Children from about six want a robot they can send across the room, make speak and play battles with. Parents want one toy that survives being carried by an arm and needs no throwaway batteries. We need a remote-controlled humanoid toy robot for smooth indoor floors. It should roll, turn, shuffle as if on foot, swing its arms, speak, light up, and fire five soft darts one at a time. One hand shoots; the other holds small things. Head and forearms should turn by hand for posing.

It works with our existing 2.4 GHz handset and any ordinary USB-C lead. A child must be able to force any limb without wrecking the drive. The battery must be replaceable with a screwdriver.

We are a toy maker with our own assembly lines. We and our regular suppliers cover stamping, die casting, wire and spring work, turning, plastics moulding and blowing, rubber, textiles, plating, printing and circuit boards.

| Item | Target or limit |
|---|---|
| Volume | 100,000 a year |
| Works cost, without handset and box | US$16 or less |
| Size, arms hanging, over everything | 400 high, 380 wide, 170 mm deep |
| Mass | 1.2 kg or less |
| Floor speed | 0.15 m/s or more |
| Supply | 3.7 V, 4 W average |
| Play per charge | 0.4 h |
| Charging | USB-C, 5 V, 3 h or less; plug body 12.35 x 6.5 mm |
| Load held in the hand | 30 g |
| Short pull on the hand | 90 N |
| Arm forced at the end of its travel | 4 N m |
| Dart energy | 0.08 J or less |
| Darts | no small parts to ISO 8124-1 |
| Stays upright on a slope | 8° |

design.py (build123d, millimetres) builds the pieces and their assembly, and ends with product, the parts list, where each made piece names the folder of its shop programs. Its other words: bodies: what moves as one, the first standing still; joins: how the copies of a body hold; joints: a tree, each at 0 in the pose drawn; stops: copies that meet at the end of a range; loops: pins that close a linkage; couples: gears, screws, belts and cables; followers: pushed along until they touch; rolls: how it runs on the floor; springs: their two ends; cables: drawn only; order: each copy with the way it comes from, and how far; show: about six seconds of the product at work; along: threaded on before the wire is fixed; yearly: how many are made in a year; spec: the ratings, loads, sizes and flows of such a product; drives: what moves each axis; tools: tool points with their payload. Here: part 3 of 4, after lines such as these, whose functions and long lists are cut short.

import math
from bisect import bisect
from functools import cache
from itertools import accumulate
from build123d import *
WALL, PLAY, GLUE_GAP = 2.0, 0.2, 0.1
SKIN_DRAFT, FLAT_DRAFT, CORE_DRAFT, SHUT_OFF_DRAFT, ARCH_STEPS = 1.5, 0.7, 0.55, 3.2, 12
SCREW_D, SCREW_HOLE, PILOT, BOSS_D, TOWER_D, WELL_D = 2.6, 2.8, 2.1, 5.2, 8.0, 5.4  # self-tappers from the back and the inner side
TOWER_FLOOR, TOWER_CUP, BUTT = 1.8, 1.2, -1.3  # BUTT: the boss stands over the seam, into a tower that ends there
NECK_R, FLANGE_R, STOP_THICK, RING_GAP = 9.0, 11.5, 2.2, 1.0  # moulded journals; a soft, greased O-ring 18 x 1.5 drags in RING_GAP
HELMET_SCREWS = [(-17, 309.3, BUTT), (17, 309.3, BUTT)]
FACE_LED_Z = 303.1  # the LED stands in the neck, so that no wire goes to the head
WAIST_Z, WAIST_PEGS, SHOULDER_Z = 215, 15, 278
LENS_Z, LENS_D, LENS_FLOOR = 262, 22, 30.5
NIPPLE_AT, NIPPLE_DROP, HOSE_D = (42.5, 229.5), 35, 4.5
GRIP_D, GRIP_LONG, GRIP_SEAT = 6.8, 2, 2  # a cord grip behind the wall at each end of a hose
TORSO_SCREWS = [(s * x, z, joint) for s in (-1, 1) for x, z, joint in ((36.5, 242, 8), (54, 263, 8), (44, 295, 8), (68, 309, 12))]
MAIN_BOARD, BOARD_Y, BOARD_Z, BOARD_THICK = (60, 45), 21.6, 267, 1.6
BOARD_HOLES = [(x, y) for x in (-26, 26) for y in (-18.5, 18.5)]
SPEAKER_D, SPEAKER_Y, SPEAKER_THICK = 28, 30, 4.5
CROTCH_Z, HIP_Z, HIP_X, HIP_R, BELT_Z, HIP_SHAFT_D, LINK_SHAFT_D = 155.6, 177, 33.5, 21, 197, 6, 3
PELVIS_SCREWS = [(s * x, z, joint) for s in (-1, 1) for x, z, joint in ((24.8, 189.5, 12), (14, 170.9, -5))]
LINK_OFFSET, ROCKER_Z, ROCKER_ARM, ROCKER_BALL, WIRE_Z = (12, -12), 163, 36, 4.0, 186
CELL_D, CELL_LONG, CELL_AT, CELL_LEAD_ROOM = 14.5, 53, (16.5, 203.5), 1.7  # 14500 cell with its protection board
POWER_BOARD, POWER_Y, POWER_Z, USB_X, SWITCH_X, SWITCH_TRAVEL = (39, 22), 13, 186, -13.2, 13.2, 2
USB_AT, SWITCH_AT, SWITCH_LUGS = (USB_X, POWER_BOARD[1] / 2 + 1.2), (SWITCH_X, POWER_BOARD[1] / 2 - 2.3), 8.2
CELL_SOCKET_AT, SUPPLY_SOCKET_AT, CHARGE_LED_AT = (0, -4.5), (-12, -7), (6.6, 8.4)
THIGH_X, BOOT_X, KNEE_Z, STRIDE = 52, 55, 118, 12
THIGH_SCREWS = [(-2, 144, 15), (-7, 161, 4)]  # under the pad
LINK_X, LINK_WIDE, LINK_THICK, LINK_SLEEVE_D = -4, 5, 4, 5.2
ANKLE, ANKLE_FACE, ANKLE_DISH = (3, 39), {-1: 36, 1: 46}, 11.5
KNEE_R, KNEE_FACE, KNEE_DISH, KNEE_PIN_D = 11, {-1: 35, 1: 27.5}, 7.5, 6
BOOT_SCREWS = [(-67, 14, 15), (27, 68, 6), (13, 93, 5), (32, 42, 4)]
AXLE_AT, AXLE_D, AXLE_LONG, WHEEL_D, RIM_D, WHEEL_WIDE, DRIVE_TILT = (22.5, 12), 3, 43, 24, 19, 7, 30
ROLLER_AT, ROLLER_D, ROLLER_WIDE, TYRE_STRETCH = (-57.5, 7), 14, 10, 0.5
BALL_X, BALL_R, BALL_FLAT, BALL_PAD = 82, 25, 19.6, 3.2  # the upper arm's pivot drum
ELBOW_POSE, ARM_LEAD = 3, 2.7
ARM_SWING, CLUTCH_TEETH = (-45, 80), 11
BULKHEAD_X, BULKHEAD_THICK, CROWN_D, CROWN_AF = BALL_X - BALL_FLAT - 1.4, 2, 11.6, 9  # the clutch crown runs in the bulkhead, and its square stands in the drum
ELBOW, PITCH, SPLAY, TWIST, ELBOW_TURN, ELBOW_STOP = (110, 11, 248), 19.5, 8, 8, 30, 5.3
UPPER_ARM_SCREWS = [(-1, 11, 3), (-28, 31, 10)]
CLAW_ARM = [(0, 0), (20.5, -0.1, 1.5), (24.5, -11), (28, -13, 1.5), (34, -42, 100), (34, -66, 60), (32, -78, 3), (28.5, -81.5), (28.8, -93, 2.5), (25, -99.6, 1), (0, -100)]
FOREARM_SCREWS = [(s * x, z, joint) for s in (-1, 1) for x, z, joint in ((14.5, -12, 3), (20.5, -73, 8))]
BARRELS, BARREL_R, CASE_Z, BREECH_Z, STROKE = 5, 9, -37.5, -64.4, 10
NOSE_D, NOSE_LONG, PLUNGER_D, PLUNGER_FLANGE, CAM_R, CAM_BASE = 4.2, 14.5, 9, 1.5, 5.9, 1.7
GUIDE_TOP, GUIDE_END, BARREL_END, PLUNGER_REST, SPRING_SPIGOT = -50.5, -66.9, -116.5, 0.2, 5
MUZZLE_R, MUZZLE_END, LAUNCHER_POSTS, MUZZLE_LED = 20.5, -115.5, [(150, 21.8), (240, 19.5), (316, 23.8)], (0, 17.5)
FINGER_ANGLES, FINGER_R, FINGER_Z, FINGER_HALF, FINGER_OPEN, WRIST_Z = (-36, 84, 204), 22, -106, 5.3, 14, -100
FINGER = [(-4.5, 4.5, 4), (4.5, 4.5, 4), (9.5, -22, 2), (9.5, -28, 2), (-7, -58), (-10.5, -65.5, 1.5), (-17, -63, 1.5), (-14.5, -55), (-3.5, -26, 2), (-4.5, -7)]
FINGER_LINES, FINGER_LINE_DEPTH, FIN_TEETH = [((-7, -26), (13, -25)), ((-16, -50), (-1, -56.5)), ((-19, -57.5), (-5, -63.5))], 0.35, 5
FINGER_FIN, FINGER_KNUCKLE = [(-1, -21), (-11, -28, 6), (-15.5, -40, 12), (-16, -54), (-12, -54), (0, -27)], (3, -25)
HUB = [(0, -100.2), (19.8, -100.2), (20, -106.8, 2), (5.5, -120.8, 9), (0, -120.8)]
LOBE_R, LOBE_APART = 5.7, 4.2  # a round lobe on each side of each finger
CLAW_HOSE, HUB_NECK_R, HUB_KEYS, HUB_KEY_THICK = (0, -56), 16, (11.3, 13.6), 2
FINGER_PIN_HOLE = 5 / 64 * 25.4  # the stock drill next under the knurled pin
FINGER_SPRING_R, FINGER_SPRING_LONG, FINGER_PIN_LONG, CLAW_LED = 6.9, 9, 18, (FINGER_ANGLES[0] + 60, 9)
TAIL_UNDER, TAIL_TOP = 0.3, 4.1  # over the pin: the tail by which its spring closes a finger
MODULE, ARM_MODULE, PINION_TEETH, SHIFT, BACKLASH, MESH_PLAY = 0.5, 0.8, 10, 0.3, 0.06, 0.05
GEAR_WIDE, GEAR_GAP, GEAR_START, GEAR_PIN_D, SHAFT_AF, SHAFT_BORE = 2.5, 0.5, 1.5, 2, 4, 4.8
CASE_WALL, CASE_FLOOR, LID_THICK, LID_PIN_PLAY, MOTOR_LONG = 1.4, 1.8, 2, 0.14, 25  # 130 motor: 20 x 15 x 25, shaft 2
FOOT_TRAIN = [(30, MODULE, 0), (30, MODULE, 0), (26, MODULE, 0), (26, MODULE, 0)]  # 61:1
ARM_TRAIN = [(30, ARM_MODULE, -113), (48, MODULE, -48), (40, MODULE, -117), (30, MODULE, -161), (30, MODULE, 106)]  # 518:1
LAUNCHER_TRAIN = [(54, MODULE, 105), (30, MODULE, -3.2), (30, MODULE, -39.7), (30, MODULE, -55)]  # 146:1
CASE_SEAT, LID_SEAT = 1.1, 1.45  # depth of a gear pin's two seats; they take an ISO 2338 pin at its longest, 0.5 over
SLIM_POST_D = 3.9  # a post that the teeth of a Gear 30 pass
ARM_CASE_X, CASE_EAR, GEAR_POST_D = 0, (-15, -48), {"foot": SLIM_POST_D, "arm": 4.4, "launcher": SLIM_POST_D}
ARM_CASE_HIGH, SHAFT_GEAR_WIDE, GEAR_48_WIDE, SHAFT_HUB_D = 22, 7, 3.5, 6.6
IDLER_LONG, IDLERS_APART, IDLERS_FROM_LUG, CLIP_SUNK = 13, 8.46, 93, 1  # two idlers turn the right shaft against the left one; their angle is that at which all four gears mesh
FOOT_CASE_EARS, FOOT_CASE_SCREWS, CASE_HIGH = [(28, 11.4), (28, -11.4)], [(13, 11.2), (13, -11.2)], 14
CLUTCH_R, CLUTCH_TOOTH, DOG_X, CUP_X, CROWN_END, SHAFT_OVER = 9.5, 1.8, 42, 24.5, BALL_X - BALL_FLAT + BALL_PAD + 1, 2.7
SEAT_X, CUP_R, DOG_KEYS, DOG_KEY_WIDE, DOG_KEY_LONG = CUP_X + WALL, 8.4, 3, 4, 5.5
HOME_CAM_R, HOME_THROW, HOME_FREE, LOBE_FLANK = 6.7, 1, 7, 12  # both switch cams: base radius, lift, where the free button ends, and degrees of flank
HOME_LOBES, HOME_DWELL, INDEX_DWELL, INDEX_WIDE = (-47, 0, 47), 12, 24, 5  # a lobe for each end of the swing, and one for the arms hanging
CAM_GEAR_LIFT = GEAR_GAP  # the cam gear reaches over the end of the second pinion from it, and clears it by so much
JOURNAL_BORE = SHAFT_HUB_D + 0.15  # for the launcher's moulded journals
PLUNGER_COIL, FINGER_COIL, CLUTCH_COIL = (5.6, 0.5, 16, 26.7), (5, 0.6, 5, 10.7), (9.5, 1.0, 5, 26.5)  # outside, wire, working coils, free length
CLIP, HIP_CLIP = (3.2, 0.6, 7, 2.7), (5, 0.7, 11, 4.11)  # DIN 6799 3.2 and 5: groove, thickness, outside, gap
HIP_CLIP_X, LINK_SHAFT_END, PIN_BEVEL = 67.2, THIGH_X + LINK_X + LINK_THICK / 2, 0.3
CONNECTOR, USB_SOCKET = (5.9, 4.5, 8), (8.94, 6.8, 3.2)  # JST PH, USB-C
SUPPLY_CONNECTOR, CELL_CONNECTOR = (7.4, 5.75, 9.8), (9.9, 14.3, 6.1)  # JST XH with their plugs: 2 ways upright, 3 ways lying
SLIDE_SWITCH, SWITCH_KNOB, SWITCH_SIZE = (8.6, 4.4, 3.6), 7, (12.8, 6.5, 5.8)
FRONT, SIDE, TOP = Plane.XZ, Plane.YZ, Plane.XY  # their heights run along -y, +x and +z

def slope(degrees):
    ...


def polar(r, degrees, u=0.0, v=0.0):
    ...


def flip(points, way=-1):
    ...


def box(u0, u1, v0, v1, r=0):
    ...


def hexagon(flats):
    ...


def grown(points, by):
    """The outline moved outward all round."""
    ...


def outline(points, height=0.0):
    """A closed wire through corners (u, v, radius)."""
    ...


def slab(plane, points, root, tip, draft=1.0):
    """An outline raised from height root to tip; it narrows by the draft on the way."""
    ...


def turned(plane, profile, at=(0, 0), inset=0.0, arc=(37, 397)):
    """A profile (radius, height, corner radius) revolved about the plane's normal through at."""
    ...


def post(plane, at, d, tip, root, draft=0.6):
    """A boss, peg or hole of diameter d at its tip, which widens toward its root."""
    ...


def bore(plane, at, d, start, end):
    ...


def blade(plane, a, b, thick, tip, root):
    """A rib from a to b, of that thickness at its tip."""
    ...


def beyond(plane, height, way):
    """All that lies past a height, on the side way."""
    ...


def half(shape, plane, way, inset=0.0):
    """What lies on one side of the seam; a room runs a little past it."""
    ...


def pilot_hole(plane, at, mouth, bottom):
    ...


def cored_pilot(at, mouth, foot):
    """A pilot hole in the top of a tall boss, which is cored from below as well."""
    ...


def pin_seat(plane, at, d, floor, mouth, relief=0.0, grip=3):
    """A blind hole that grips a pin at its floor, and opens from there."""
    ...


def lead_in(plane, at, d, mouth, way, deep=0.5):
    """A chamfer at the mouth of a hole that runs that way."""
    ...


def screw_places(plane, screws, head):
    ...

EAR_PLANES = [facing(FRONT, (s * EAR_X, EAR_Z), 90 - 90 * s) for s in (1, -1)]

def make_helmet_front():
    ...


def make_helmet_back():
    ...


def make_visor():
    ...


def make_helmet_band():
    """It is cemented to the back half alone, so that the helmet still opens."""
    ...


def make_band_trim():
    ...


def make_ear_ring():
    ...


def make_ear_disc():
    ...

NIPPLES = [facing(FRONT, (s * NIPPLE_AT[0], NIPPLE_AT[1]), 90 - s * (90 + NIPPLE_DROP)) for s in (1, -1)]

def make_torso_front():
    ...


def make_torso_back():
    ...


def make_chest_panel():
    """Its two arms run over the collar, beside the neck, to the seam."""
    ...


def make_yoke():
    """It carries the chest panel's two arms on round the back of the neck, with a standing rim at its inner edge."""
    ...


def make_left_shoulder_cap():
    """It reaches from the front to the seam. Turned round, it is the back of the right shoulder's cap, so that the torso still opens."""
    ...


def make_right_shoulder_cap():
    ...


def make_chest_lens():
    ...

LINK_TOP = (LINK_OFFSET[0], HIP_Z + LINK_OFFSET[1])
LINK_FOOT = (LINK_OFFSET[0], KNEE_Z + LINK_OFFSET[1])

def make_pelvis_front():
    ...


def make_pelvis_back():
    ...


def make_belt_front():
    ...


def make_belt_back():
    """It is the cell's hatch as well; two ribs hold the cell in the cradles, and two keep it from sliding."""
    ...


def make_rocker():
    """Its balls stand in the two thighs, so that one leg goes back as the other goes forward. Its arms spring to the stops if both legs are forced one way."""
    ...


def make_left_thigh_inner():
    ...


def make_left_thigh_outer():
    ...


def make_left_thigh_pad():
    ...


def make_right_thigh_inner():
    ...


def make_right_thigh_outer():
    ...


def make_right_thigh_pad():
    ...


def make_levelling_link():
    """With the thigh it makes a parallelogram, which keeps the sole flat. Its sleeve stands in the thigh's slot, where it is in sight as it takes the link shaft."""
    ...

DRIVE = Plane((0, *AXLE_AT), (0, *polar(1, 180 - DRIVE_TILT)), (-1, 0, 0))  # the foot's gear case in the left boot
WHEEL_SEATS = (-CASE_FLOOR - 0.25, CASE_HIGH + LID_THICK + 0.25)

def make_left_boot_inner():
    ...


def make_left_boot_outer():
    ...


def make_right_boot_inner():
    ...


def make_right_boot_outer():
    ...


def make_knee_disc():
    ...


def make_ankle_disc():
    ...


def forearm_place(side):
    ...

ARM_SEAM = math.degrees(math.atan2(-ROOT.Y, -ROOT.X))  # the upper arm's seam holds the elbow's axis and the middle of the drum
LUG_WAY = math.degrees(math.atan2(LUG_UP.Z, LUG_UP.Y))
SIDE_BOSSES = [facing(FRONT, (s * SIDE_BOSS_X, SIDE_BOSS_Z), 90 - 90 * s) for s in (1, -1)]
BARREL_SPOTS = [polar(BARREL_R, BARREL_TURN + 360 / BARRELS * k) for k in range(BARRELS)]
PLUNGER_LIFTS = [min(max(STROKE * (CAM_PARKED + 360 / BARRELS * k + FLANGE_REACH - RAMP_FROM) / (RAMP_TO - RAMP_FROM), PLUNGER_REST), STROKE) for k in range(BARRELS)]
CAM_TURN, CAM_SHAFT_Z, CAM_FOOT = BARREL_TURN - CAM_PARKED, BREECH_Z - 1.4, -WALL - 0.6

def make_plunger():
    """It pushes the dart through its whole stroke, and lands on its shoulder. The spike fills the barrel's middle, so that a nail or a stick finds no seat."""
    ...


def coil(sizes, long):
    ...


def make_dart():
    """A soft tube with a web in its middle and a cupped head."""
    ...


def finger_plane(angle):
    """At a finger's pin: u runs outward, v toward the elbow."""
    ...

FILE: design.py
def finger_pin_holes():
    return [bore(finger_plane(a), (0, 0), FINGER_PIN_HOLE, -12, 12) for a in FINGER_ANGLES]


def hub_room(inset):
    return turned(TOP, [(0, WRIST_Z + 5), (HUB[1][0], WRIST_Z + 5), *HUB[2:]], inset=inset)


def finger_slots():
    wide = FINGER_HALF + PLAY
    rims = [outline(grown(box(12, 30, -wide, wide), abs(z - FINGER_Z) * slope(0.6)), z) for z in (FINGER_Z - 14, FINGER_Z, WRIST_Z + 1)]
    return [Solid.make_loft(rims, True).rotate(Axis.Z, a) for a in FINGER_ANGLES]


def hub_keys(inner, outer, thick, tip, root):
    """Blades between the fingers, by which the hub plate keeps the hub from turning."""
    return [blade(TOP, polar(inner, a + 60), polar(outer, a + 60), thick, tip, root) for a in FINGER_ANGLES[1:]]


def make_claw_hub(drilled=True):
    seat, lobe = FINGER_Z + TAIL_UNDER - FINGER_SPRING_LONG, [(0, 9), (LOBE_R, 9), (LOBE_R, FINGER_R + LOBE_R, LOBE_R - 0.2), (0, FINGER_R + LOBE_R)]
    springs = [polar(FINGER_SPRING_R, a) for a in FINGER_ANGLES]
    with BuildPart() as hub:
        add(turned(TOP, HUB))
        add([turned(SIDE.rotated((0, 0, a)), lobe, (s * LOBE_APART, FINGER_Z), arc=(110 + 90 * s, 470 + 90 * s)) for a in FINGER_ANGLES for s in (1, -1)])
        with BuildPart(mode=Mode.SUBTRACT):
            add(hub_room(1.8))
            add(hub_keys(HUB_KEYS[0] - 0.2, 22, HUB_KEY_THICK + 0.1, WRIST_Z - 0.4, -125), mode=Mode.SUBTRACT)
            add([post(TOP, (0, 0), BOSS_D, WRIST_Z - 6, -130), *(post(TOP, at, 5.7, seat, -130) for at in springs)], mode=Mode.SUBTRACT)
        add([post(TOP, at, FINGER_COIL[0] + 0.3, seat, FINGER_Z) for at in springs], mode=Mode.SUBTRACT)
        add([post(TOP, at, 3, seat + 3.4, seat - 0.5, 3) for at in springs])
        add(hub_keys(*HUB_KEYS, HUB_KEY_THICK, WRIST_Z + 1.7, WRIST_Z - 1))
        add([*finger_slots(), *(finger_pin_holes() if drilled else []), pilot_hole(TOP, (0, 0), WRIST_Z - 6, -118.5)], mode=Mode.SUBTRACT)
    return hub.part


def make_hub_plate():
    """Its flange holds the claw in the cuff, and the fingers' tails rest against its three pads."""
    top = WRIST_Z + 4.3
    with BuildPart() as plate:
        add(turned(TOP, [(SCREW_HOLE / 2, WRIST_Z - 6), (4, WRIST_Z - 6), (4.1, WRIST_Z - 0.1), (HUB_NECK_R, WRIST_Z - 0.1), (HUB_NECK_R, top - 1.9), (HUB_NECK_R + 4, top - 1.9), (HUB_NECK_R + 4, top),
                         (HUB_NECK_R - 2, top), (HUB_NECK_R - 2, WRIST_Z + 1.7), (WELL_D / 2 + 0.1, WRIST_Z + 1.7), (WELL_D / 2, WRIST_Z - 6 + TOWER_FLOOR), (SCREW_HOLE / 2, WRIST_Z - 6 + TOWER_FLOOR)]))
        add([post(TOP, polar(FINGER_SPRING_R + 1, a), 3, FINGER_Z + TAIL_TOP, WRIST_Z, 1) for a in FINGER_ANGLES])
        add([bore(TOP, polar(*CLAW_LED[::-1]), 3 + GLUE_GAP, WRIST_Z - 1, top), *hub_keys(HUB_KEYS[0] - PLAY, HUB_KEYS[1] + PLAY, HUB_KEY_THICK + PLAY, WRIST_Z + 2, WRIST_Z - 1)], mode=Mode.SUBTRACT)
    return plate.part


def finger_body(way, inset=0.0):
    rim, edge = grown(FINGER, -inset), FINGER_HALF - inset
    body = Solid.make_loft([outline(rim, -0.3 * way * (inset > 0)), outline(grown(rim, -0.1), way * (edge - 1.3)), outline(grown(rim, -1.2 + 0.8 * (inset > 1)), way * edge)], True).moved(FRONT.location)
    return body.cut(beyond(Plane((0, -way * FINGER_HALF, -32), (1, 0, 0), (0, -way, -slope(3))), -inset, 1))


def finger_half(way):
    stub = FINGER_SPRING_R - FINGER_R
    tail = [(stub - 2.2, TAIL_TOP), (-1, TAIL_TOP), (-2, -3), (stub + 3, TAIL_UNDER), (stub - 2.2, TAIL_UNDER)]
    heel, edge = (Vector(p[:2]) for p in FINGER_FIN[1:3])
    with BuildPart() as finger:
        add(finger_body(way))
        add([blade(FRONT, *line, 0.7, -way, way * 7).cut(finger_body(way, FINGER_LINE_DEPTH)) for line in FINGER_LINES], mode=Mode.SUBTRACT)
        add([slab(FRONT, FINGER_FIN, 0, way * 1.2, 0), slab(FRONT, tail, 0, way * 2.4, 0),
             slab(FRONT, box(8, 12, -31, -19, 1.5), 0, way * 2.8, 0), half(post(TOP, (stub, 0), 3, TAIL_UNDER - 1.7, TAIL_UNDER + 1, 3), FRONT, way),
             turned(FRONT, [(0, way * 3), (4.6, way * 3), (4.4, way * (FINGER_HALF + 0.8)), (3.2, way * (FINGER_HALF + 0.8)), (3, way * (FINGER_HALF + 0.1)), (1.4, way * (FINGER_HALF + 0.1)),
                            (1.2, way * (FINGER_HALF + 0.8)), (0, way * (FINGER_HALF + 0.8))], FINGER_KNUCKLE)])
        with BuildPart(mode=Mode.SUBTRACT):
            add(finger_body(way, 1.4))
            add([post(FRONT, at, d, -way, way * 8) for at, d in (((0, 0), 8.8), (FINGER_KNUCKLE, 4.6))], mode=Mode.SUBTRACT)
        add(post(FRONT, FINGER_KNUCKLE, 2.2, -2, 0.5) if way > 0 else bore(FRONT, FINGER_KNUCKLE, 2.2 + 2 * GLUE_GAP, 1, -2.4), mode=Mode.ADD if way > 0 else Mode.SUBTRACT)
        add(bore(FRONT, (0, 0), GEAR_PIN_D + PLAY, -8, 8), mode=Mode.SUBTRACT)
        add([bore(FRONT, tuple(heel + (edge - heel) * (k / FIN_TEETH))[:2], 1.4, -2, 2) for k in range(1, FIN_TEETH + 1)], mode=Mode.SUBTRACT)
    return finger.part


def make_finger_peg_half():
    return finger_half(1)


def make_finger_socket_half():
    return finger_half(-1)


def make_finger_spring():
    return coil(FINGER_COIL, FINGER_SPRING_LONG)


# ---------------------------------------------------------------- gears: each is drawn with its wheel on z = 0 and a tooth on +x
def train_shafts(train):
    """Where a train's shafts stand, from its output at the origin back to the motor."""
    return list(accumulate(train, lambda at, stage: polar(stage[1] * (stage[0] + PINION_TEETH) / 2 + MESH_PLAY, stage[2], *at), initial=(0, 0)))


def train_turns(train, output=0.0):
    """How each shaft is turned so that its teeth mesh."""
    return list(accumulate(train, lambda turn, stage: stage[2] + 180 - (turn - stage[2] - 180 / stage[0]) * stage[0] / PINION_TEETH, initial=output))


def wheel_wide(train, k):
    return (SHAFT_GEAR_WIDE, GEAR_48_WIDE)[k] if train is ARM_TRAIN and k < 2 else GEAR_WIDE


def train_level(train, k):
    """Height of the wheel on shaft k over the case's floor."""
    return GEAR_START + sum(wheel_wide(train, below) + GEAR_GAP for below in range(k + 1, len(train)))


def gear_top(train, k):
    """Height at which the pinion on shaft k ends."""
    return train_level(train, k - 1) + wheel_wide(train, k - 1) + GEAR_GAP * (train[k - 1][1] == MODULE)


def teeth(count, module, height=0.0):
    """Involute teeth of 20 degrees; pinions are shifted out, and wheels in by as much."""
    shift, pitch, pressure = SHIFT if count == PINION_TEETH else -SHIFT, module * count / 2, math.radians(20)
    base, tip, root = pitch * math.cos(pressure), pitch + module * (0.95 + shift), pitch - module * (1.25 - shift)
    involute = lambda r: math.tan(math.acos(min(base / r, 1))) - math.acos(min(base / r, 1))
    half_angle = lambda r: math.degrees((module * (math.pi / 2 + 2 * shift * math.tan(pressure)) - BACKLASH) / 2 / pitch + involute(pitch) - involute(r))
    foot, edges = max(base, root), []
    for k in range(count):
        at = lambda r, s, tooth=k: (*polar(r, 360 * tooth / count + s * half_angle(r)), height)
        for s in (-1, 1):
            edges.append(Edge.make_three_point_arc(at(foot, s), at((foot + tip) / 2, s), at(tip, s)))
            edges += [Edge.make_line(at(root, s), at(foot, s))] if root < foot else []
        edges += [Edge.make_line(at(tip, -1), at(tip, 1)), Edge.make_line(at(root, 1), at(root, -1, k + 1))]
    return Face(Wire(edges))


def shaft_hole(start, end, draft=CORE_DRAFT):
    return slab(TOP, hexagon(SHAFT_AF + 0.08), start, end, -draft)


def make_motor_pinion():
    with BuildPart() as pinion:
        extrude(teeth(PINION_TEETH, MODULE), amount=4.5, dir=(0, 0, 1))
        add(bore(TOP, (0, 0), 1.95, -1, 5), mode=Mode.SUBTRACT)
    return pinion.part


def double_gear(train, k):
    wide, high = wheel_wide(train, k), gear_top(train, k) - train_level(train, k)
    with BuildPart() as gear:
        extrude(teeth(*train[k][:2]), amount=wide, dir=(0, 0, 1))
        extrude(teeth(PINION_TEETH, train[k - 1][1], wide), amount=high - wide, dir=(0, 0, 1))
        add(bore(TOP, (0, 0), GEAR_PIN_D + 0.1, -1, high + 1), mode=Mode.SUBTRACT)
    return gear.part


def make_gear_30():
    return double_gear(FOOT_TRAIN, 1)


def make_gear_26():
    return double_gear(FOOT_TRAIN, 2)


def make_gear_40():
    return double_gear(ARM_TRAIN, 2)


def make_gear_48():
    return double_gear(ARM_TRAIN, 1)


def make_axle_gear():
    with BuildPart() as gear:
        extrude(teeth(FOOT_TRAIN[0][0], MODULE), amount=3.2, dir=(0, 0, 1))
        add(bore(TOP, (0, 0), AXLE_D - 0.08, -1, 5), mode=Mode.SUBTRACT)
    return gear.part


def make_cam_gear():
    """Its two journals run in the case's floor and in the lid."""
    level, r = train_level(LAUNCHER_TRAIN, 0) + CAM_GEAR_LIFT, SHAFT_HUB_D / 2
    foot, floor, lid, top = (z - level for z in (-CASE_FLOOR - 0.3, 0.2, CASE_HIGH - 0.2, CASE_HIGH + LID_THICK + 0.2))
    with BuildPart() as gear:
        extrude(teeth(LAUNCHER_TRAIN[0][0], MODULE), amount=GEAR_WIDE, dir=(0, 0, 1))
        add(turned(TOP, [(0, foot), (r, foot, 0.2), (r, floor), (r + 0.7, floor), (r + 0.82, 1), (r + 0.7, lid), (r, lid), (r, top, 0.3), (0, top)]))
        add([shaft_hole(0, -20), shaft_hole(0, 20), lead_in(TOP, (0, 0), SHAFT_BORE, foot, 1, 0.3)], mode=Mode.SUBTRACT)
    return gear.part


SHAFT_GEAR_LEVELS = (train_level(ARM_TRAIN, 0), ARM_CASE_HIGH - train_level(ARM_TRAIN, 0))  # their inner faces: the left one runs under the lid, the right one over the floor
SHAFT_HUB_LONG = CUP_X - ARM_CASE_X - SHAFT_GEAR_LEVELS[0]
IDLER_REACH = ARM_MODULE * (ARM_TRAIN[0][0] + PINION_TEETH) / 2 + MESH_PLAY
IDLER_WAYS = [LUG_WAY + IDLERS_FROM_LUG + s * math.degrees(math.asin(IDLERS_APART / 2 / IDLER_REACH)) for s in (-1, 1)]
IDLERS = [(polar(IDLER_REACH, way), level) for way, level in zip(IDLER_WAYS, (ARM_CASE_HIGH - GEAR_GAP - IDLER_LONG, GEAR_GAP))]


def make_shaft_gear():
    """Its hub runs in the case's wall; a clip on the shaft lies in its dished side."""
    r, web = SHAFT_HUB_D / 2, SHAFT_GEAR_WIDE - 2.2
    with BuildPart() as gear:
        extrude(teeth(ARM_TRAIN[0][0], ARM_MODULE), amount=SHAFT_GEAR_WIDE, dir=(0, 0, 1))
        add(turned(TOP, [(0, -1), (8.8, -1), (8.6, web, 1.1), (4.4, web, 1.1), (4.2, CLIP_SUNK), (0, CLIP_SUNK)]), mode=Mode.SUBTRACT)
        add(turned(TOP, [(0, web), (r, web), (r, SHAFT_HUB_LONG, 0.3), (0, SHAFT_HUB_LONG)]))
        add([shaft_hole(web, -1), shaft_hole(web, 20)], mode=Mode.SUBTRACT)
    return gear.part


def make_idler():
    with BuildPart() as idler:
        extrude(teeth(PINION_TEETH, ARM_MODULE), amount=IDLER_LONG, dir=(0, 0, 1))
        add(bore(TOP, (0, 0), GEAR_PIN_D + 0.1, -1, IDLER_LONG + 1), mode=Mode.SUBTRACT)
    return idler.part


# ---------------------------------------------------------------- gear cases: the floor's inside is z = 0, and the motor hangs under it
CASES = {  # train, inside outline, height, screws, the motor's turn, output bore
    "foot": (FOOT_TRAIN, box(-8.4, 48.6, -8.4, 8.4, 8.2), CASE_HIGH, FOOT_CASE_SCREWS, 0, AXLE_D + 0.1),
    "arm": (ARM_TRAIN, [(13.4, 12.4, 12.6), (-17.5, 16.6, 5.6), (-22.4, 2.5, 6), (-19.7, -16, 30), (-20.8, -48.8, 8.3), (4, -48.8, 12), (15.2, -30, 11)], ARM_CASE_HIGH,
            [(-23.8, -7), (10.8, 13.2), (-4, -51.6)], -90, SHAFT_HUB_D + PLAY),
    "launcher": (LAUNCHER_TRAIN, [(-14.5, -14.5, 14.2), (12, -14.5, 12), (26.6, -8, 6), (24.2, 9.6, 14), (12.3, 23.3, 14), (-14.5, 25.6, 10)], CASE_HIGH, [(-17.3, 0), (8, -17.3)], -90, JOURNAL_BORE)}
HOME_SWITCH_AT = (0, -HOME_FREE - 1 - SWITCH_SIZE[1])
SWITCH_PEGS = [(HOME_SWITCH_AT[0] + s * 3.25, HOME_SWITCH_AT[1] + 1.5) for s in (1, -1)]  # they fit the switch's two holes; the index switch's stand opposite
SWITCH_PEG_D = 1.85


def motor_outline(grow):
    with BuildSketch() as can:
        Circle(10 + grow)
        Rectangle(30, 15 + 2 * grow, mode=Mode.INTERSECT)
    return can.face()


def gear_posts(name):
    """For each gear that runs on a pin: where it stands, and the heights between which it runs."""
    train = CASES[name][0]
    posts = [(at, train_level(train, k), gear_top(train, k)) for k, at in enumerate(train_shafts(train)[1:-1], 1)]
    return posts + [(at, level, level + IDLER_LONG) for at, level in IDLERS if name == "arm"]


def gear_case(name):
    train, inside, high, screws, motor_turn, output = CASES[name]
    shafts, sleeve = train_shafts(train), 3 if name == "launcher" else 8
    tubes = screws + FOOT_CASE_EARS * (name == "foot")
    motor = Pos(*shafts[-1], -CASE_FLOOR) * Rot(0, 0, motor_turn)
    posts = [(at, low, SLIM_POST_D if at == shafts[-3] else GEAR_POST_D[name]) for at, low, _ in gear_posts(name)]
    with BuildPart() as case:
        add([slab(TOP, grown(inside, CASE_WALL + 0.1), -CASE_FLOOR, high, CORE_DRAFT), *(post(TOP, at, BOSS_D + 0.2, high, -CASE_FLOOR, CORE_DRAFT) for at in tubes)])
        add(slab(TOP, box(-11.4, 11.4, -8.9, 8.9, 6.5), 1.5, -sleeve, 0.6).moved(motor))
        if name == "arm":
            ear = slab(TOP, box(CASE_EAR[0], CASE_EAR[0] + TOWER_FLOOR + 0.15, CASE_EAR[1] - 4, CASE_EAR[1] + 4), -1, -CASE_FLOOR - 8.5, CORE_DRAFT)
            add([ear, *(post(TOP, at, SWITCH_PEG_D, -CASE_FLOOR - 4, -1) for at in SWITCH_PEGS)])
            add(slab(SIDE, box(CASE_EAR[1] - SCREW_HOLE / 2, CASE_EAR[1] + SCREW_HOLE / 2, -CASE_FLOOR - 12, -CASE_FLOOR - 5 + SCREW_HOLE / 2, 1.3), CASE_EAR[0] - 1, CASE_EAR[0] + 3, 0), mode=Mode.SUBTRACT)
        if name == "launcher":
            add([slab(TOP.rotated((0, 0, a)), box(13, r + 3.4, -3.4, 3.4, 3), -CASE_FLOOR, 0, 0) for a, r in LAUNCHER_POSTS])
            add([post(TOP, at, 2, -CASE_FLOOR - SPRING_SPIGOT, -1, 12) for at in BARREL_SPOTS])
        with BuildPart(mode=Mode.SUBTRACT):
            room = slab(TOP, grown(inside, -0.1), 0, high + 1, -CORE_DRAFT)
            add(room.fillet(CASE_WALL / 2, room.faces().sort_by(Axis.Z)[0].edges()))
            add([post(TOP, at, d, low - 0.15, -1, CORE_DRAFT) for at, low, d in posts], mode=Mode.SUBTRACT)
        pocket = Solid.make_loft([motor_outline(0.05 + down * slope(CORE_DRAFT)).outer_wire().moved(Pos(0, 0, -down)) for down in (0, 10)], True)
        add([pocket.moved(motor), bore(TOP, shafts[-1], 6.1, -3, 1), bore(TOP, (0, 0), output, -3, 1),
             *(pin_seat(TOP, at, GEAR_PIN_D, -CASE_SEAT, high, 0.12 * (d > SLIM_POST_D), min(3, low + 0.3)) for at, low, d in posts), *(hole for at in screws for hole in cored_pilot(at, high, -CASE_FLOOR)),
             *(post(TOP, at, SCREW_HOLE - 0.05, -CASE_FLOOR - 0.1, high + 1, CORE_DRAFT) for at in tubes[len(screws):]),
             *(bore(TOP, polar(r, a), SCREW_HOLE, -3, 1) for a, r in LAUNCHER_POSTS if name == "launcher")], mode=Mode.SUBTRACT)
    return case.part


def gear_lid(name):
    _, inside, high, screws, _, output = CASES[name]
    tubes = screws + FOOT_CASE_EARS * (name == "foot")
    with BuildPart() as lid:
        add([slab(TOP, grown(inside, CASE_WALL), high, high + LID_THICK, 0), *(bore(TOP, at, BOSS_D + 0.2, high, high + LID_THICK) for at in tubes)])
        add([post(TOP, at, GEAR_POST_D[name], top + 0.15, high + 1, CORE_DRAFT) for at, _, top in gear_posts(name)])
        if name == "launcher":
            add([post(TOP, (-u, -v), SWITCH_PEG_D, high + LID_THICK + 4, high + 1) for u, v in SWITCH_PEGS])
        add([*(pin_seat(TOP, at, GEAR_PIN_D + LID_PIN_PLAY, high + LID_SEAT, 0) for at, *_ in gear_posts(name)), *(bore(TOP, at, SCREW_HOLE, 0, high + 3) for at in tubes),
             bore(TOP, (0, 0), output, 0, high + 3)], mode=Mode.SUBTRACT)
    return lid.part


def make_foot_gear_case():
    return gear_case("foot")


def make_foot_gear_lid():
    return gear_lid("foot")


def make_arm_gear_case():
    return gear_case("arm")


def make_arm_gear_lid():
    return gear_lid("arm")


def make_launcher_gear_case():
    return gear_case("launcher")


def make_launcher_gear_lid():
    return gear_lid("launcher")


# ---------------------------------------------------------------- wheels, shafts and clutches
def spoked(d, wide, hole, lip=0.0):
    """A rim and a hub on a web at z = 0."""
    with BuildPart() as wheel:
        rim = [(d / 2 + lip, 0), (d / 2 + lip, 1), (d / 2, 1)] if lip else [(d / 2 + 0.05, 0)]
        add(turned(TOP, [(hole / 2, 0), *rim, (d / 2 - 0.06, wide, 0.3), (d / 2 - 1.5, wide), (d / 2 - 1.65, 1.6), (3.3, 1.6), (3.15, wide), (hole / 2 + 0.3, wide), (hole / 2, wide - 0.3)]))
    return wheel.part


def make_wheel():
    return spoked(RIM_D, WHEEL_WIDE, AXLE_D - 0.08, 1)


def make_roller():
    return spoked(ROLLER_D - 0.1, ROLLER_WIDE, AXLE_D + PLAY)


def make_tyre():
    bore_r = (RIM_D - TYRE_STRETCH) / 2
    with BuildPart() as tyre:
        add(turned(TOP, [(bore_r, 1), (WHEEL_D / 2, 1, 0.6), (WHEEL_D / 2, WHEEL_WIDE, 0.6), (bore_r, WHEEL_WIDE)]))
    return tyre.part


def pin(d, long, bevel=PIN_BEVEL):
    with BuildPart() as rod:
        Cylinder(d / 2, long, align=(Align.CENTER, Align.CENTER, Align.MIN))
        chamfer(rod.edges().filter_by(GeomType.CIRCLE), bevel)
    return rod.part


def make_axle():
    return pin(AXLE_D, AXLE_LONG)


def make_finger_pin():
    return pin(GEAR_PIN_D, FINGER_PIN_LONG)


def make_link_shaft():
    return pin(LINK_SHAFT_D, 2 * LINK_SHAFT_END)


def grooved_shaft(section, clip, clip_at, end):
    """A shaft about its middle, with a groove for a clip at each end."""
    r, thick = clip[0] / 2, clip[1]
    with BuildPart() as shaft:
        extrude(section, amount=end, both=True)
        for s in (1, -1):
            add([turned(TOP, box(r, r + 1.4, s * clip_at, s * (clip_at + thick + 0.1))), turned(TOP, [(r, s * end), (r + 1.4, s * end), (r + 1.4, s * (end - 1.4))])], mode=Mode.SUBTRACT)
    return shaft.part


HIP_SHAFT_END = HIP_CLIP_X + 2.6


def make_hip_shaft():
    return grooved_shaft(Face(Wire.make_circle(HIP_SHAFT_D / 2)), HIP_CLIP, HIP_CLIP_X, HIP_SHAFT_END)


# The arm shafts, each from the seat of its inner clip to that of its outer one
ARM_SHAFTS = [(ARM_CASE_X + level + s * CLIP_SUNK, s * CROWN_END) for s, level in zip((1, -1), SHAFT_GEAR_LEVELS)]
ARM_SHAFT_HALVES = [abs(outer - inner) / 2 for inner, outer in ARM_SHAFTS]


def arm_shaft(clip_at):
    return grooved_shaft(Face(outline(hexagon(SHAFT_AF))), CLIP, clip_at, clip_at + SHAFT_OVER)


def make_left_arm_shaft():
    return arm_shaft(ARM_SHAFT_HALVES[0])


def make_right_arm_shaft():
    return arm_shaft(ARM_SHAFT_HALVES[1])


INDEX_Z = CASE_Z + CASE_HIGH + LID_THICK + 0.6
CAM_SHAFT_LONG = INDEX_Z + INDEX_WIDE - CAM_SHAFT_Z


def make_cam_shaft():
    with BuildPart() as shaft:
        with BuildSketch():
            Polygon(*hexagon(SHAFT_AF), align=None)
        extrude(amount=CAM_SHAFT_LONG)
    return shaft.part


def clutch_teeth(way):
    """A ring of V teeth on z = 0, each on rays from the axis, so that two such rings mesh face to face."""
    pitch = 360 / CLUTCH_TEETH
    ends = [outline([(-r * slope(pitch / 2) * 0.98, 0), (0, way * CLUTCH_TOOTH), (r * slope(pitch / 2) * 0.98, 0), (0, -way * 0.5)], r).moved(SIDE.location) for r in (6.2, CLUTCH_R - 0.6)]
    return [Solid.make_loft(ends, True).rotate(Axis.Z, pitch * k) for k in range(CLUTCH_TEETH)]


def dog_keys(wide, inner, outer, root, tip):
    return [slab(TOP.rotated((0, 0, 360 / DOG_KEYS * k)), box(inner, outer, -wide / 2, wide / 2), root, tip, CORE_DRAFT) for k in range(DOG_KEYS)]


def make_clutch_cup():
    """It sits on the arm shaft's hexagon, holds the spring, and drives the dog by slots in its rim, where the keys slide easily under load."""
    rim = DOG_X - CUP_X - CLUTCH_TOOTH - 0.5
    with BuildPart() as cup:
        add(turned(TOP, [(0, 0), (CUP_R + 0.15, 0), (CUP_R + 0.15, 1), (CUP_R, rim), (CUP_R - 1.8, rim), (CUP_R - 1.95, WALL), (3.55, WALL), (3.45, 8.5), (0, 8.5)]))
        add([shaft_hole(-1, 10, 0), *dog_keys(DOG_KEY_WIDE + PLAY, 5, 10, rim + 2.3, rim - DOG_KEY_LONG)], mode=Mode.SUBTRACT)
    return cup.part


def make_clutch_dog():
    """It slides in the cup, and backs out of the crown when an arm is forced."""
    with BuildPart() as dog:
        add(turned(TOP, [(0, -6), (3.45, -6), (3.55, 0), (CLUTCH_R, 0), (CLUTCH_R, 2.5), (0, 2.5)]))
        add([tooth.moved(Pos(0, 0, 2.5)) for tooth in clutch_teeth(1)])
        add(dog_keys(DOG_KEY_WIDE, CUP_R - 2.2, CUP_R + 0.3, 0.1, -DOG_KEY_LONG))
        add(pin_seat(TOP, (0, 0), SHAFT_BORE, 3, -7), mode=Mode.SUBTRACT)
    return dog.part


CROWN_X = DOG_X + 2.5 + CLUTCH_TOOTH


def make_clutch_crown():
    """It turns freely on the arm shaft; its journal runs in the torso's bulkhead, and its square stands in the upper arm's drum."""
    long, shoulder, wide = CROWN_END - CROWN_X, BALL_X - BALL_FLAT - CROWN_X, CROWN_AF / 2
    with BuildPart() as crown:
        add([bore(TOP, (0, 0), 2 * CLUTCH_R, 0, 2.5), post(TOP, (0, 0), CROWN_D, shoulder, 2.5, CORE_DRAFT), slab(TOP, box(-wide, wide, -wide, wide, 1.6), shoulder, long - 0.6, CORE_DRAFT),
             slab(TOP, box(0.04 - wide, wide - 0.04, 0.04 - wide, wide - 0.04, 1.56), long - 0.6, long, 40)])
        add(clutch_teeth(-1))
        add(pin_seat(TOP, (0, 0), SHAFT_BORE, -0.5, long + 1), mode=Mode.SUBTRACT)
    return crown.part


def make_clutch_spring():
    return coil(CLUTCH_COIL, DOG_X - SEAT_X)


HOME_CAM_X = ARM_CASE_X + SHAFT_GEAR_LEVELS[1] - SHAFT_HUB_LONG


def lobed_disc(lobes, wide):
    """A switch cam. Each lobe dwells between two angles, and has a straight flank on each side."""
    def rim(height):
        low, edges = HOME_CAM_R - height * slope(CORE_DRAFT), []
        at = lambda r, angle: (*polar(r, angle), height)
        for (start, end), following in zip(lobes, [lobe[0] for lobe in lobes[1:]] + [lobes[0][0] + 360]):
            high, a, b = low + HOME_THROW, end + LOBE_FLANK, following - LOBE_FLANK
            edges += [Edge.make_three_point_arc(at(high, start), at(high, (start + end) / 2), at(high, end)), Edge.make_line(at(high, end), at(low, a)),
                      Edge.make_three_point_arc(at(low, a), at(low, (a + b) / 2), at(low, b)), Edge.make_line(at(low, b), at(high, following))]
        return Wire(edges)
    return Solid.make_loft([rim(0), rim(wide)], True)


def make_home_cam():
    """It presses the home switch in the middle and at both ends of the arms' swing, and backs the right clutch cup."""
    long, down = HOME_CAM_X + CUP_X, LUG_WAY + 90
    with BuildPart() as cam:
        add([lobed_disc([(down + a - HOME_DWELL / 2, down + a + HOME_DWELL / 2) for a in HOME_LOBES], 4), post(TOP, (0, 0), 8.6, long, 1)])
        add([shaft_hole(-1, 7, 0), lead_in(TOP, (0, 0), SHAFT_BORE, 0, 1), post(TOP, (0, 0), 5, 6, long + 1)], mode=Mode.SUBTRACT)
    return cam.part

def make_index_cam():
    """A lobe presses the index switch just after each shot, and the controller brakes the motor there. The timing hole is set in line with the end of the firing cam's ramp."""
    first = 90 - CAM_TURN - 2
    with BuildPart() as cam:
        add(lobed_disc([(first + 360 / BARRELS * k, first + 360 / BARRELS * k + INDEX_DWELL) for k in range(BARRELS)], INDEX_WIDE))
        add(turned(TOP, [(3.8, 1.6), (HOME_CAM_R - 1.4, 1.6), (HOME_CAM_R - 1.3, INDEX_WIDE + 1), (3.7, INDEX_WIDE + 1)]), mode=Mode.SUBTRACT)
        add([slab(TOP, hexagon(SHAFT_AF - 0.05), -1, INDEX_WIDE + 1, 0), lead_in(TOP, (0, 0), SHAFT_BORE, 0, 1, 0.3), bore(TOP, (4.55, 0), 1.2, -1, 2)], mode=Mode.SUBTRACT)
    return cam.part


# ---------------------------------------------------------------- boards
def make_main_board():
    with BuildPart() as board:
        with BuildSketch():
            Rectangle(*MAIN_BOARD)
            with Locations(BOARD_HOLES):
                Circle(SCREW_HOLE / 2, mode=Mode.SUBTRACT)
        extrude(amount=BOARD_THICK)
    return board.part


def make_power_board():
    with BuildPart() as board:
        with BuildSketch():
            Rectangle(*POWER_BOARD)
            with Locations(SWITCH_AT), GridLocations(SWITCH_LUGS, 0, 2, 1):
                Circle(0.75, mode=Mode.SUBTRACT)
        extrude(amount=BOARD_THICK)
    return board.part


# ---------------------------------------------------------------- bought parts
MOTOR_TAGS = [(s * 4, 8.2, 1.5 - MOTOR_LONG) for s in (1, -1)]
CORNER = (Align.CENTER, Align.CENTER, Align.MIN)


def make_motor():
    with BuildPart() as motor:
        extrude(motor_outline(0), amount=MOTOR_LONG, dir=(0, 0, -1))
        add([bore(TOP, (0, 0), 6, 0, 1.6), bore(TOP, (0, 0), 10, -MOTOR_LONG - 2, -MOTOR_LONG)])
        with Locations(MOTOR_TAGS):
            Box(1.8, 1.6, 0.4)
        add(bore(TOP, (0, 0), 2.04, -20.1, 2), mode=Mode.SUBTRACT)
    return motor.part


def make_motor_rotor():
    with BuildPart() as rotor:
        add(turned(TOP, [(0, -20), (1, -20), (1, 9.3), (0.8, 9.5), (0, 9.5)]))
    return rotor.part


def make_screw(long=8):
    with BuildPart() as screw:
        add(turned(TOP, [(0, -long), (0.25, -long), (SCREW_D / 2, 2.08 - long), (SCREW_D / 2, 0), (2.45, 0), (2.45, 1.25), (1.65, 2.16), (0, 2.16)]))
        add([slab(TOP, box(-a, a, -b, b), 1, 3, 0) for a, b in ((1.2, 0.25), (0.25, 1.2))], mode=Mode.SUBTRACT)
    return screw.part


def make_clip(sizes=CLIP):
    groove, thick, outside, gap = sizes
    with BuildPart() as clip:
        with BuildSketch():
            Circle(outside / 2)
            Circle(groove / 2, mode=Mode.SUBTRACT)
            Rectangle(outside, gap, align=(Align.MIN, Align.CENTER), mode=Mode.SUBTRACT)
        extrude(amount=thick)
    return clip.part


def make_o_ring():
    with BuildPart() as ring:
        Torus(NECK_R + 0.75, 0.75)
    return ring.part


def make_led(d=5):
    high = {5: 8.6, 3: 5.16}[d]
    with BuildPart() as led:
        add(turned(TOP, [(0, 0), (d / 2 + 0.4, 0), (d / 2 + 0.4, 1), (d / 2, 1), (d / 2, high, d / 2 - 0.15), (0, high)]))
        with Locations((1.27, 0, -2), (-1.27, 0, -2)):
            Box(0.5, 0.5, 4)
    return led.part


def make_cord_grip():
    with BuildPart() as grip:
        add(turned(TOP, box(HOSE_D / 2, GRIP_D / 2, -GRIP_LONG, 0)))
    return grip.part


def make_cell():
    return pin(CELL_D, CELL_LONG, 0.5)


def make_speaker():
    r = SPEAKER_D / 2
    with BuildPart() as speaker:
        add(turned(TOP, [(0, 1), (r - 2, 0.6), (r - 1.5, 0), (r, 0), (r, 2.2), (7, 3), (7, SPEAKER_THICK), (0, SPEAKER_THICK)]))
    return speaker.part


def make_connector(sizes=CONNECTOR):
    """An upright socket with its keyed plug in it."""
    wide, deep, high = sizes
    with BuildPart() as connector:
        Box(wide, deep, high - 2, align=CORNER)
        Box(wide - 0.2, deep - 1.2, high, align=CORNER)
    return connector.part


def make_cell_connector():
    """A lying socket with its keyed plug in it; its pins are at the origin, and it faces +y."""
    wide, long, high = CELL_CONNECTOR
    with BuildPart() as connector:
        add([slab(TOP, box(-wide / 2, wide / 2, -2.3, 9.2), 0, high, 0), slab(TOP, box(0.1 - wide / 2, wide / 2 - 0.1, 9.2, long - 2.3), 1, high - 1, 0)])
    return connector.part


def make_usb_socket():
    """USB-C receptacle; its mouth is at the origin and faces +y."""
    wide, long, high = USB_SOCKET
    with BuildPart() as socket:
        add(slab(FRONT, box(-wide / 2, wide / 2, 0, high, 1.3), 0, long, 0))
        add(slab(FRONT, box(-4.17, 4.17, high / 2 - 1.28, high / 2 + 1.28, 1.1), -1, 6, 0), mode=Mode.SUBTRACT)
        add(slab(FRONT, box(-3.3, 3.3, high / 2 - 0.35, high / 2 + 0.35), 1.7, 6.5, 0))
    return socket.part


def make_power_switch():
    with BuildPart() as switch:
        Box(*SLIDE_SWITCH, align=CORNER)
        add(slab(FRONT, box(-1 - SWITCH_TRAVEL / 2, 1 + SWITCH_TRAVEL / 2, 0.75, 2.85), 1.05, -3, 0), mode=Mode.SUBTRACT)
    return switch.part


def make_power_switch_knob():
    with BuildPart() as knob:
        add(slab(FRONT, box(-1, 1, 0.8, 2.8), 1, -SLIDE_SWITCH[1] / 2 - SWITCH_KNOB, 0))
    return knob.part


def make_home_switch():
    wide, high, thick = SWITCH_SIZE
    with BuildPart() as switch:
        add(slab(TOP, box(-wide / 2, wide / 2, 0, high), -thick, 0, 0))
        add([slab(TOP, box(s * 5 - 0.45, s * 5 + 0.45, -2.5, 0), -thick / 2 - 0.2, -thick / 2 + 0.2, 0) for s in (1, -1)])
        add([slab(TOP, box(-0.65, 0.65, high - 3.2, high + 1), -thick / 2 - 1.5, -thick / 2 + 1.5, 0), *(bore(TOP, (u, 1.5), 2, -7, 1) for u, _ in SWITCH_PEGS)], mode=Mode.SUBTRACT)
    return switch.part


def make_home_switch_button():
    _, high, thick = SWITCH_SIZE
    with BuildPart() as button:
        add(slab(TOP, box(-0.6, 0.6, high - 2, high + 1, 0.5), -thick / 2 - 1.45, -thick / 2 + 1.45, 0))
    return button.part

# ---------------------------------------------------------------- where the pieces stand. Pairs are listed left, right
SIDES, HERE = (1, -1), Location()


def on(plane, at, height=0.0, turn=0.0, way=1):
    """A place on a plane, at a height over it; way -1 turns the piece over."""
    return (plane if isinstance(plane, Location) else plane.location) * Pos(*at, height) * Rot(0, 0, turn) * Rot(90 - 90 * way, 0, 0)


def gear_places(case, train, output=0.0):
    """The wheels of a train from its output back, and last the motor's pinion."""
    levels = [train_level(train, k) for k in range(len(train))] + [1]
    return [on(case, at, level, turn) for at, level, turn in zip(train_shafts(train), levels, train_turns(train, output))]


THIGHS, BOOTS = [Pos(s * THIGH_X, 0, 0) for s in SIDES], [Pos(s * BOOT_X, 0, 0) for s in SIDES]
ARMS = [Pos(0, 0, SHOULDER_Z) * Rot(-s * ARM_LEAD, 0, 0) * Pos(0, 0, -SHOULDER_Z) for s in SIDES]
UPPER_ARMS = [arm * forearm_place(s) * Rot(0, 0, s * ARM_SEAM) for arm, s in zip(ARMS, SIDES)]
CLAW, LAUNCHER = FOREARMS = [arm * forearm_place(s) * Rot(0, 0, s * TWIST + ELBOW_POSE) for arm, s in zip(ARMS, SIDES)]
FINGERS = [CLAW * Pos(*polar(FINGER_R, a), FINGER_Z) * Rot(0, 0, a) for a in FINGER_ANGLES]
SHAFT_TURNS, SHOULDER_AXIS = [LUG_WAY - s * ARM_LEAD for s in SIDES], (0, SHOULDER_Z)
GEARBOXES = {"left foot": ("foot", BOOTS[0] * DRIVE.location, 0), "right foot": ("foot", BOOTS[1] * DRIVE.location * Rot(180, 0, 0), 0),
             "arm": ("arm", on(SIDE, SHOULDER_AXIS, ARM_CASE_X), SHAFT_TURNS[0]), "launcher": ("launcher", LAUNCHER * Pos(0, 0, CASE_Z), CAM_TURN)}
CASE_AT = {name: case for name, (_, case, _) in GEARBOXES.items()}
FEET = [CASE_AT["left foot"], CASE_AT["right foot"]]
GEARS = {name: gear_places(case, CASES[kind][0], turn) for name, (kind, case, turn) in GEARBOXES.items()}
MOTORS = {name: on(case, train_shafts(CASES[kind][0])[-1], -CASE_FLOOR, CASES[kind][4] + 180 * (name == "right foot")) for name, (kind, case, _) in GEARBOXES.items()}
DOUBLE_GEARS = {count: [(name, k) for name, (kind, _, _) in GEARBOXES.items() for k, stage in enumerate(CASES[kind][0]) if k and stage[0] == count] for count in (26, 30)}
GEAR_PINS = {name: [on(case, at, -0.8) for at, *_ in gear_posts(kind)] for name, (kind, case, _) in GEARBOXES.items()}
IDLER_PLACES = [on(CASE_AT["arm"], at, level, train_turns([(*ARM_TRAIN[0][:2], way)], turn)[1]) for (at, level), way, turn in zip(IDLERS, IDLER_WAYS, SHAFT_TURNS)]
CAP_PLACES = [HERE, Rot(0, 0, 180)]
WHEELS = [on(case, (0, 0), seat, way=way) for case in FEET for seat, way in zip(WHEEL_SEATS, (-1, 1))]
ROLLERS = [boot * on(SIDE, ROLLER_AT, s * PLAY / 2, way=s) for boot in BOOTS for s in SIDES]
PLUNGERS = [on(LAUNCHER, at, BREECH_Z + CAM_BASE + lift) for at, lift in zip(BARREL_SPOTS, PLUNGER_LIFTS)]
HOME_SWITCH, HOME_PRESS = on(CASE_AT["arm"], HOME_SWITCH_AT, -CASE_FLOOR), HOME_CAM_R + HOME_THROW - HOME_FREE
INDEX_SWITCH = on(CASE_AT["launcher"], (0, -HOME_SWITCH_AT[1]), CASE_HIGH + LID_THICK + SWITCH_SIZE[2], 180)
MAIN, POWER = on(FRONT, (0, BOARD_Z), -BOARD_Y), Pos(0, POWER_Y, POWER_Z)
MAIN_SOCKETS = dict(zip(("face LED", "chest LED", "speaker", "home switch", "claw LED", "muzzle LED", "arm motor", "launcher motor", "left foot motor", "right foot motor", "index switch"),
                        ((x, y) for y in range(15, -16, -6) for x in (-11, -19.5) if (x, y) != (-11, -15))))
MAIN_SUPPLY_AT = (-11.7, -16.5)
SUPPLY_SOCKETS, CELL_SOCKET = [on(MAIN, MAIN_SUPPLY_AT, BOARD_THICK), on(POWER, SUPPLY_SOCKET_AT, BOARD_THICK)], on(POWER, CELL_SOCKET_AT, BOARD_THICK)
LEDS = {"face": on(TOP, (0, 0), FACE_LED_Z, 90), "chest": on(FRONT, (0, LENS_Z), LENS_FLOOR - WALL - 1), "muzzle": on(LAUNCHER, MUZZLE_LED, BREECH_Z + 1, way=-1),
        "claw": on(CLAW, polar(*CLAW_LED[::-1]), WRIST_Z + 2.7, way=-1)}
SPEAKER = on(FRONT, (0, BOARD_Z), -SPEAKER_Y)
HOSE_PORTS = [*(("body", plane.location, GRIP_SEAT) for plane in NIPPLES), ("claw", CLAW * on(FRONT, CLAW_HOSE, -CLAW_ARM[4][0], way=-1), 2.3),
              ("launcher", LAUNCHER * SIDE_BOSSES[1].location, 2.7)]  # body, place, wall
SCREWS = {
    "helmet": screw_places(FRONT, HELMET_SCREWS, -1), "torso": screw_places(FRONT, TORSO_SCREWS, -1), "pelvis": screw_places(FRONT, PELVIS_SCREWS, -1),
    "arm case": [on(FRONT, (ARM_CASE_X - CASE_FLOOR - 5, SHOULDER_Z + CASE_EAR[1]), -CASE_EAR[0] - TOWER_FLOOR - 0.1, way=-1)],
    "board": [on(MAIN, at, BOARD_THICK) for at in BOARD_HOLES],
    "launcher case": [on(CASE_AT["launcher"], polar(r, a)) for a, r in LAUNCHER_POSTS], "hub": [on(CLAW, (0, 0), WRIST_Z - 6 + TOWER_FLOOR)],
    **{name + " lid": [on(case, at, CASES[kind][2] + LID_THICK) for at in CASES[kind][3]] for name, (kind, case, _) in GEARBOXES.items()}}
for k, (s, hand) in enumerate(zip(SIDES, ("left", "right"))):
    SCREWS |= {f"{hand} {part}": [place * p for p in screw_places(plane, screws, head)] for part, place, plane, screws, head in (
        ("thigh", THIGHS[k], SIDE, THIGH_SCREWS, s), ("boot", BOOTS[k], SIDE, BOOT_SCREWS, -s),
        ("upper arm", UPPER_ARMS[k], FRONT, flip(UPPER_ARM_SCREWS, s), -1), ("forearm", FOREARMS[k], FRONT, FOREARM_SCREWS, -1))}


def every(groups, *names):
    return [item for name in names or groups for item in groups[name]]


if __name__ == "__main__":
    screw, long_screw, clip, o_ring, connector, motor, rotor = make_screw(), make_screw(10), make_clip(), make_o_ring(), make_connector(), make_motor(), make_motor_rotor()
    ear_ring, ear_disc, link, knee_disc, ankle_disc = make_ear_ring(), make_ear_disc(), make_levelling_link(), make_knee_disc(), make_ankle_disc()
    foot_case, foot_lid, pinion, gear_30, gear_26, axle_gear = make_foot_gear_case(), make_foot_gear_lid(), make_motor_pinion(), make_gear_30(), make_gear_26(), make_axle_gear()
    axle, wheel, tyre, roller, cup, dog, crown, clutch_spring = make_axle(), make_wheel(), make_tyre(), make_roller(), make_clutch_cup(), make_clutch_dog(), make_clutch_crown(), make_clutch_spring()
    plunger, dart, peg_half, socket_half, finger_spring, cord_grip = make_plunger(), make_dart(), make_finger_peg_half(), make_finger_socket_half(), make_finger_spring(), make_cord_grip()
    finger_pin, gear_pin, long_gear_pin, link_pin, roller_pin, big_led, small_led = make_finger_pin(), pin(2, 16, 0.2), pin(2, 24, 0.2), pin(3, 16), pin(3, 30), make_led(5), make_led(3)
    hip_clip, supply_connector, switch, button = make_clip(HIP_CLIP), make_connector(SUPPLY_CONNECTOR), make_home_switch(), make_home_switch_button()
    left_cap, right_cap, shaft_gear, idler = make_left_shoulder_cap(), make_right_shoulder_cap(), make_shaft_gear(), make_idler()
    assembly = Compound(children=[
        HERE * make_torso_front(),  # Torso front-1
        HERE * make_torso_back(),  # Torso back-1
        HERE * make_chest_panel(),  # Chest panel-1
        HERE * make_yoke(),  # Yoke-1
        on(FRONT, (0, LENS_Z), LENS_FLOOR) * make_chest_lens(),  # Chest lens-1
        HERE * make_helmet_front(),  # Helmet front-1
        HERE * make_helmet_back(),  # Helmet back-1
        HERE * make_visor(),  # Visor-1
        HERE * make_helmet_band(),  # Helmet band-1
        HERE * make_band_trim(),  # Band trim-1
        *[plane.location * ear_ring for plane in EAR_PLANES],  # Ear ring
        *[plane.location * ear_disc for plane in EAR_PLANES],  # Ear disc
        HERE * make_pelvis_front(),  # Pelvis front-1
        HERE * make_pelvis_back(),  # Pelvis back-1
        HERE * make_belt_front(),  # Belt front-1
        HERE * make_belt_back(),  # Belt back-1
        Pos(0, 0, ROCKER_Z) * make_rocker(),  # Rocker-1
        on(SIDE, (0, HIP_Z)) * make_hip_shaft(),  # Hip shaft-1
        on(SIDE, LINK_TOP, -LINK_SHAFT_END) * make_link_shaft(),  # Link shaft-1
        THIGHS[0] * make_left_thigh_inner(),  # Left thigh inner-1
        THIGHS[0] * make_left_thigh_outer(),  # Left thigh outer-1
        THIGHS[0] * make_left_thigh_pad(),  # Left thigh pad-1
        THIGHS[1] * make_right_thigh_inner(),  # Right thigh inner-1
        THIGHS[1] * make_right_thigh_outer(),  # Right thigh outer-1
        THIGHS[1] * make_right_thigh_pad(),  # Right thigh pad-1
        BOOTS[0] * make_left_boot_inner(),  # Left boot inner-1
        BOOTS[0] * make_left_boot_outer(),  # Left boot outer-1
        BOOTS[1] * make_right_boot_inner(),  # Right boot inner-1
        BOOTS[1] * make_right_boot_outer(),  # Right boot outer-1
        *[on(SIDE, LINK_TOP, s * (THIGH_X + LINK_X), 90 - 90 * s, s) * link for s in SIDES],  # Levelling link
        *[on(SIDE, LINK_FOOT, s * (THIGH_X + LINK_X - 8), way=s) * link_pin for s in SIDES],  # Link pin
        *[on(SIDE, (0, KNEE_Z), s * (BOOT_X + KNEE_FACE[1] - 0.8), way=s) * knee_disc for s in SIDES],  # Knee disc
        *[on(SIDE, ANKLE, s * (BOOT_X + ANKLE_FACE[1] - 1.5), way=s) * ankle_disc for s in SIDES],  # Ankle disc
        *[case * foot_case for case in FEET],  # Foot gear case
        *[case * foot_lid for case in FEET],  # Foot gear lid
        *[GEARS[name][0] * axle_gear for name in ("left foot", "right foot")],  # Axle gear
        *[GEARS[name][k] * gear_26 for name, k in DOUBLE_GEARS[26]],  # Gear 26
        *[on(case, (0, 0), (sum(WHEEL_SEATS) - AXLE_LONG) / 2) * axle for case in FEET],  # Axle
        *[place * wheel for place in WHEELS],  # Wheel
        *[place * tyre for place in WHEELS],  # Tyre
        *[place * roller for place in ROLLERS],  # Roller
        *[boot * on(SIDE, ROLLER_AT, -15) * roller_pin for boot in BOOTS],  # Roller pin
        *[place * motor for place in MOTORS.values()],  # Motor
        *[place * rotor for place in MOTORS.values()],  # Motor rotor
        *[places[-1] * pinion for places in GEARS.values()],  # Motor pinion
        *[GEARS[name][k] * gear_30 for name, k in DOUBLE_GEARS[30]],  # Gear 30
        *[place * gear_pin for place in every(GEAR_PINS, "left foot", "right foot", "launcher")],  # Gear pin
        *[place * long_gear_pin for place in GEAR_PINS["arm"]],  # Long gear pin
        CASE_AT["arm"] * make_arm_gear_case(),  # Arm gear case-1
        CASE_AT["arm"] * make_arm_gear_lid(),  # Arm gear lid-1
        *[on(CASE_AT["arm"], (0, 0), level, turn, s) * shaft_gear for s, level, turn in zip(SIDES, SHAFT_GEAR_LEVELS, SHAFT_TURNS)],  # Shaft gear
        *[place * idler for place in IDLER_PLACES],  # Idler
        GEARS["arm"][1] * make_gear_48(),  # Gear 48-1
        GEARS["arm"][2] * make_gear_40(),  # Gear 40-1
        on(SIDE, SHOULDER_AXIS, sum(ARM_SHAFTS[0]) / 2, SHAFT_TURNS[0]) * make_left_arm_shaft(),  # Left arm shaft-1
        on(SIDE, SHOULDER_AXIS, sum(ARM_SHAFTS[1]) / 2, SHAFT_TURNS[1]) * make_right_arm_shaft(),  # Right arm shaft-1
        on(SIDE, SHOULDER_AXIS, HOME_CAM_X, SHAFT_TURNS[1], -1) * make_home_cam(),  # Home cam-1
        *[on(SIDE, SHOULDER_AXIS, s * CUP_X, turn, s) * cup for s, turn in zip(SIDES, SHAFT_TURNS)],  # Clutch cup
        *[on(SIDE, SHOULDER_AXIS, s * SEAT_X, way=s) * clutch_spring for s in SIDES],  # Clutch spring
        *[on(SIDE, SHOULDER_AXIS, s * DOG_X, turn, s) * dog for s, turn in zip(SIDES, SHAFT_TURNS)],  # Clutch dog
        *[on(SIDE, SHOULDER_AXIS, s * CROWN_X, turn + 180, s) * crown for s, turn in zip(SIDES, SHAFT_TURNS)],  # Clutch crown
        *[on(SIDE, SHOULDER_AXIS, seats[end], -90, s if end else -s) * clip for end in (1, 0) for s, seats in zip(SIDES, ARM_SHAFTS)],  # Clip
        *[on(SIDE, (0, HIP_Z), s * HIP_CLIP_X, -90, s) * hip_clip for s in SIDES],  # Hip clip
        HOME_SWITCH * switch,  # Home switch-1
        HOME_SWITCH * Pos(0, 0.03 - HOME_PRESS, 0) * button,  # Home switch button-1
        INDEX_SWITCH * switch,  # Index switch-1
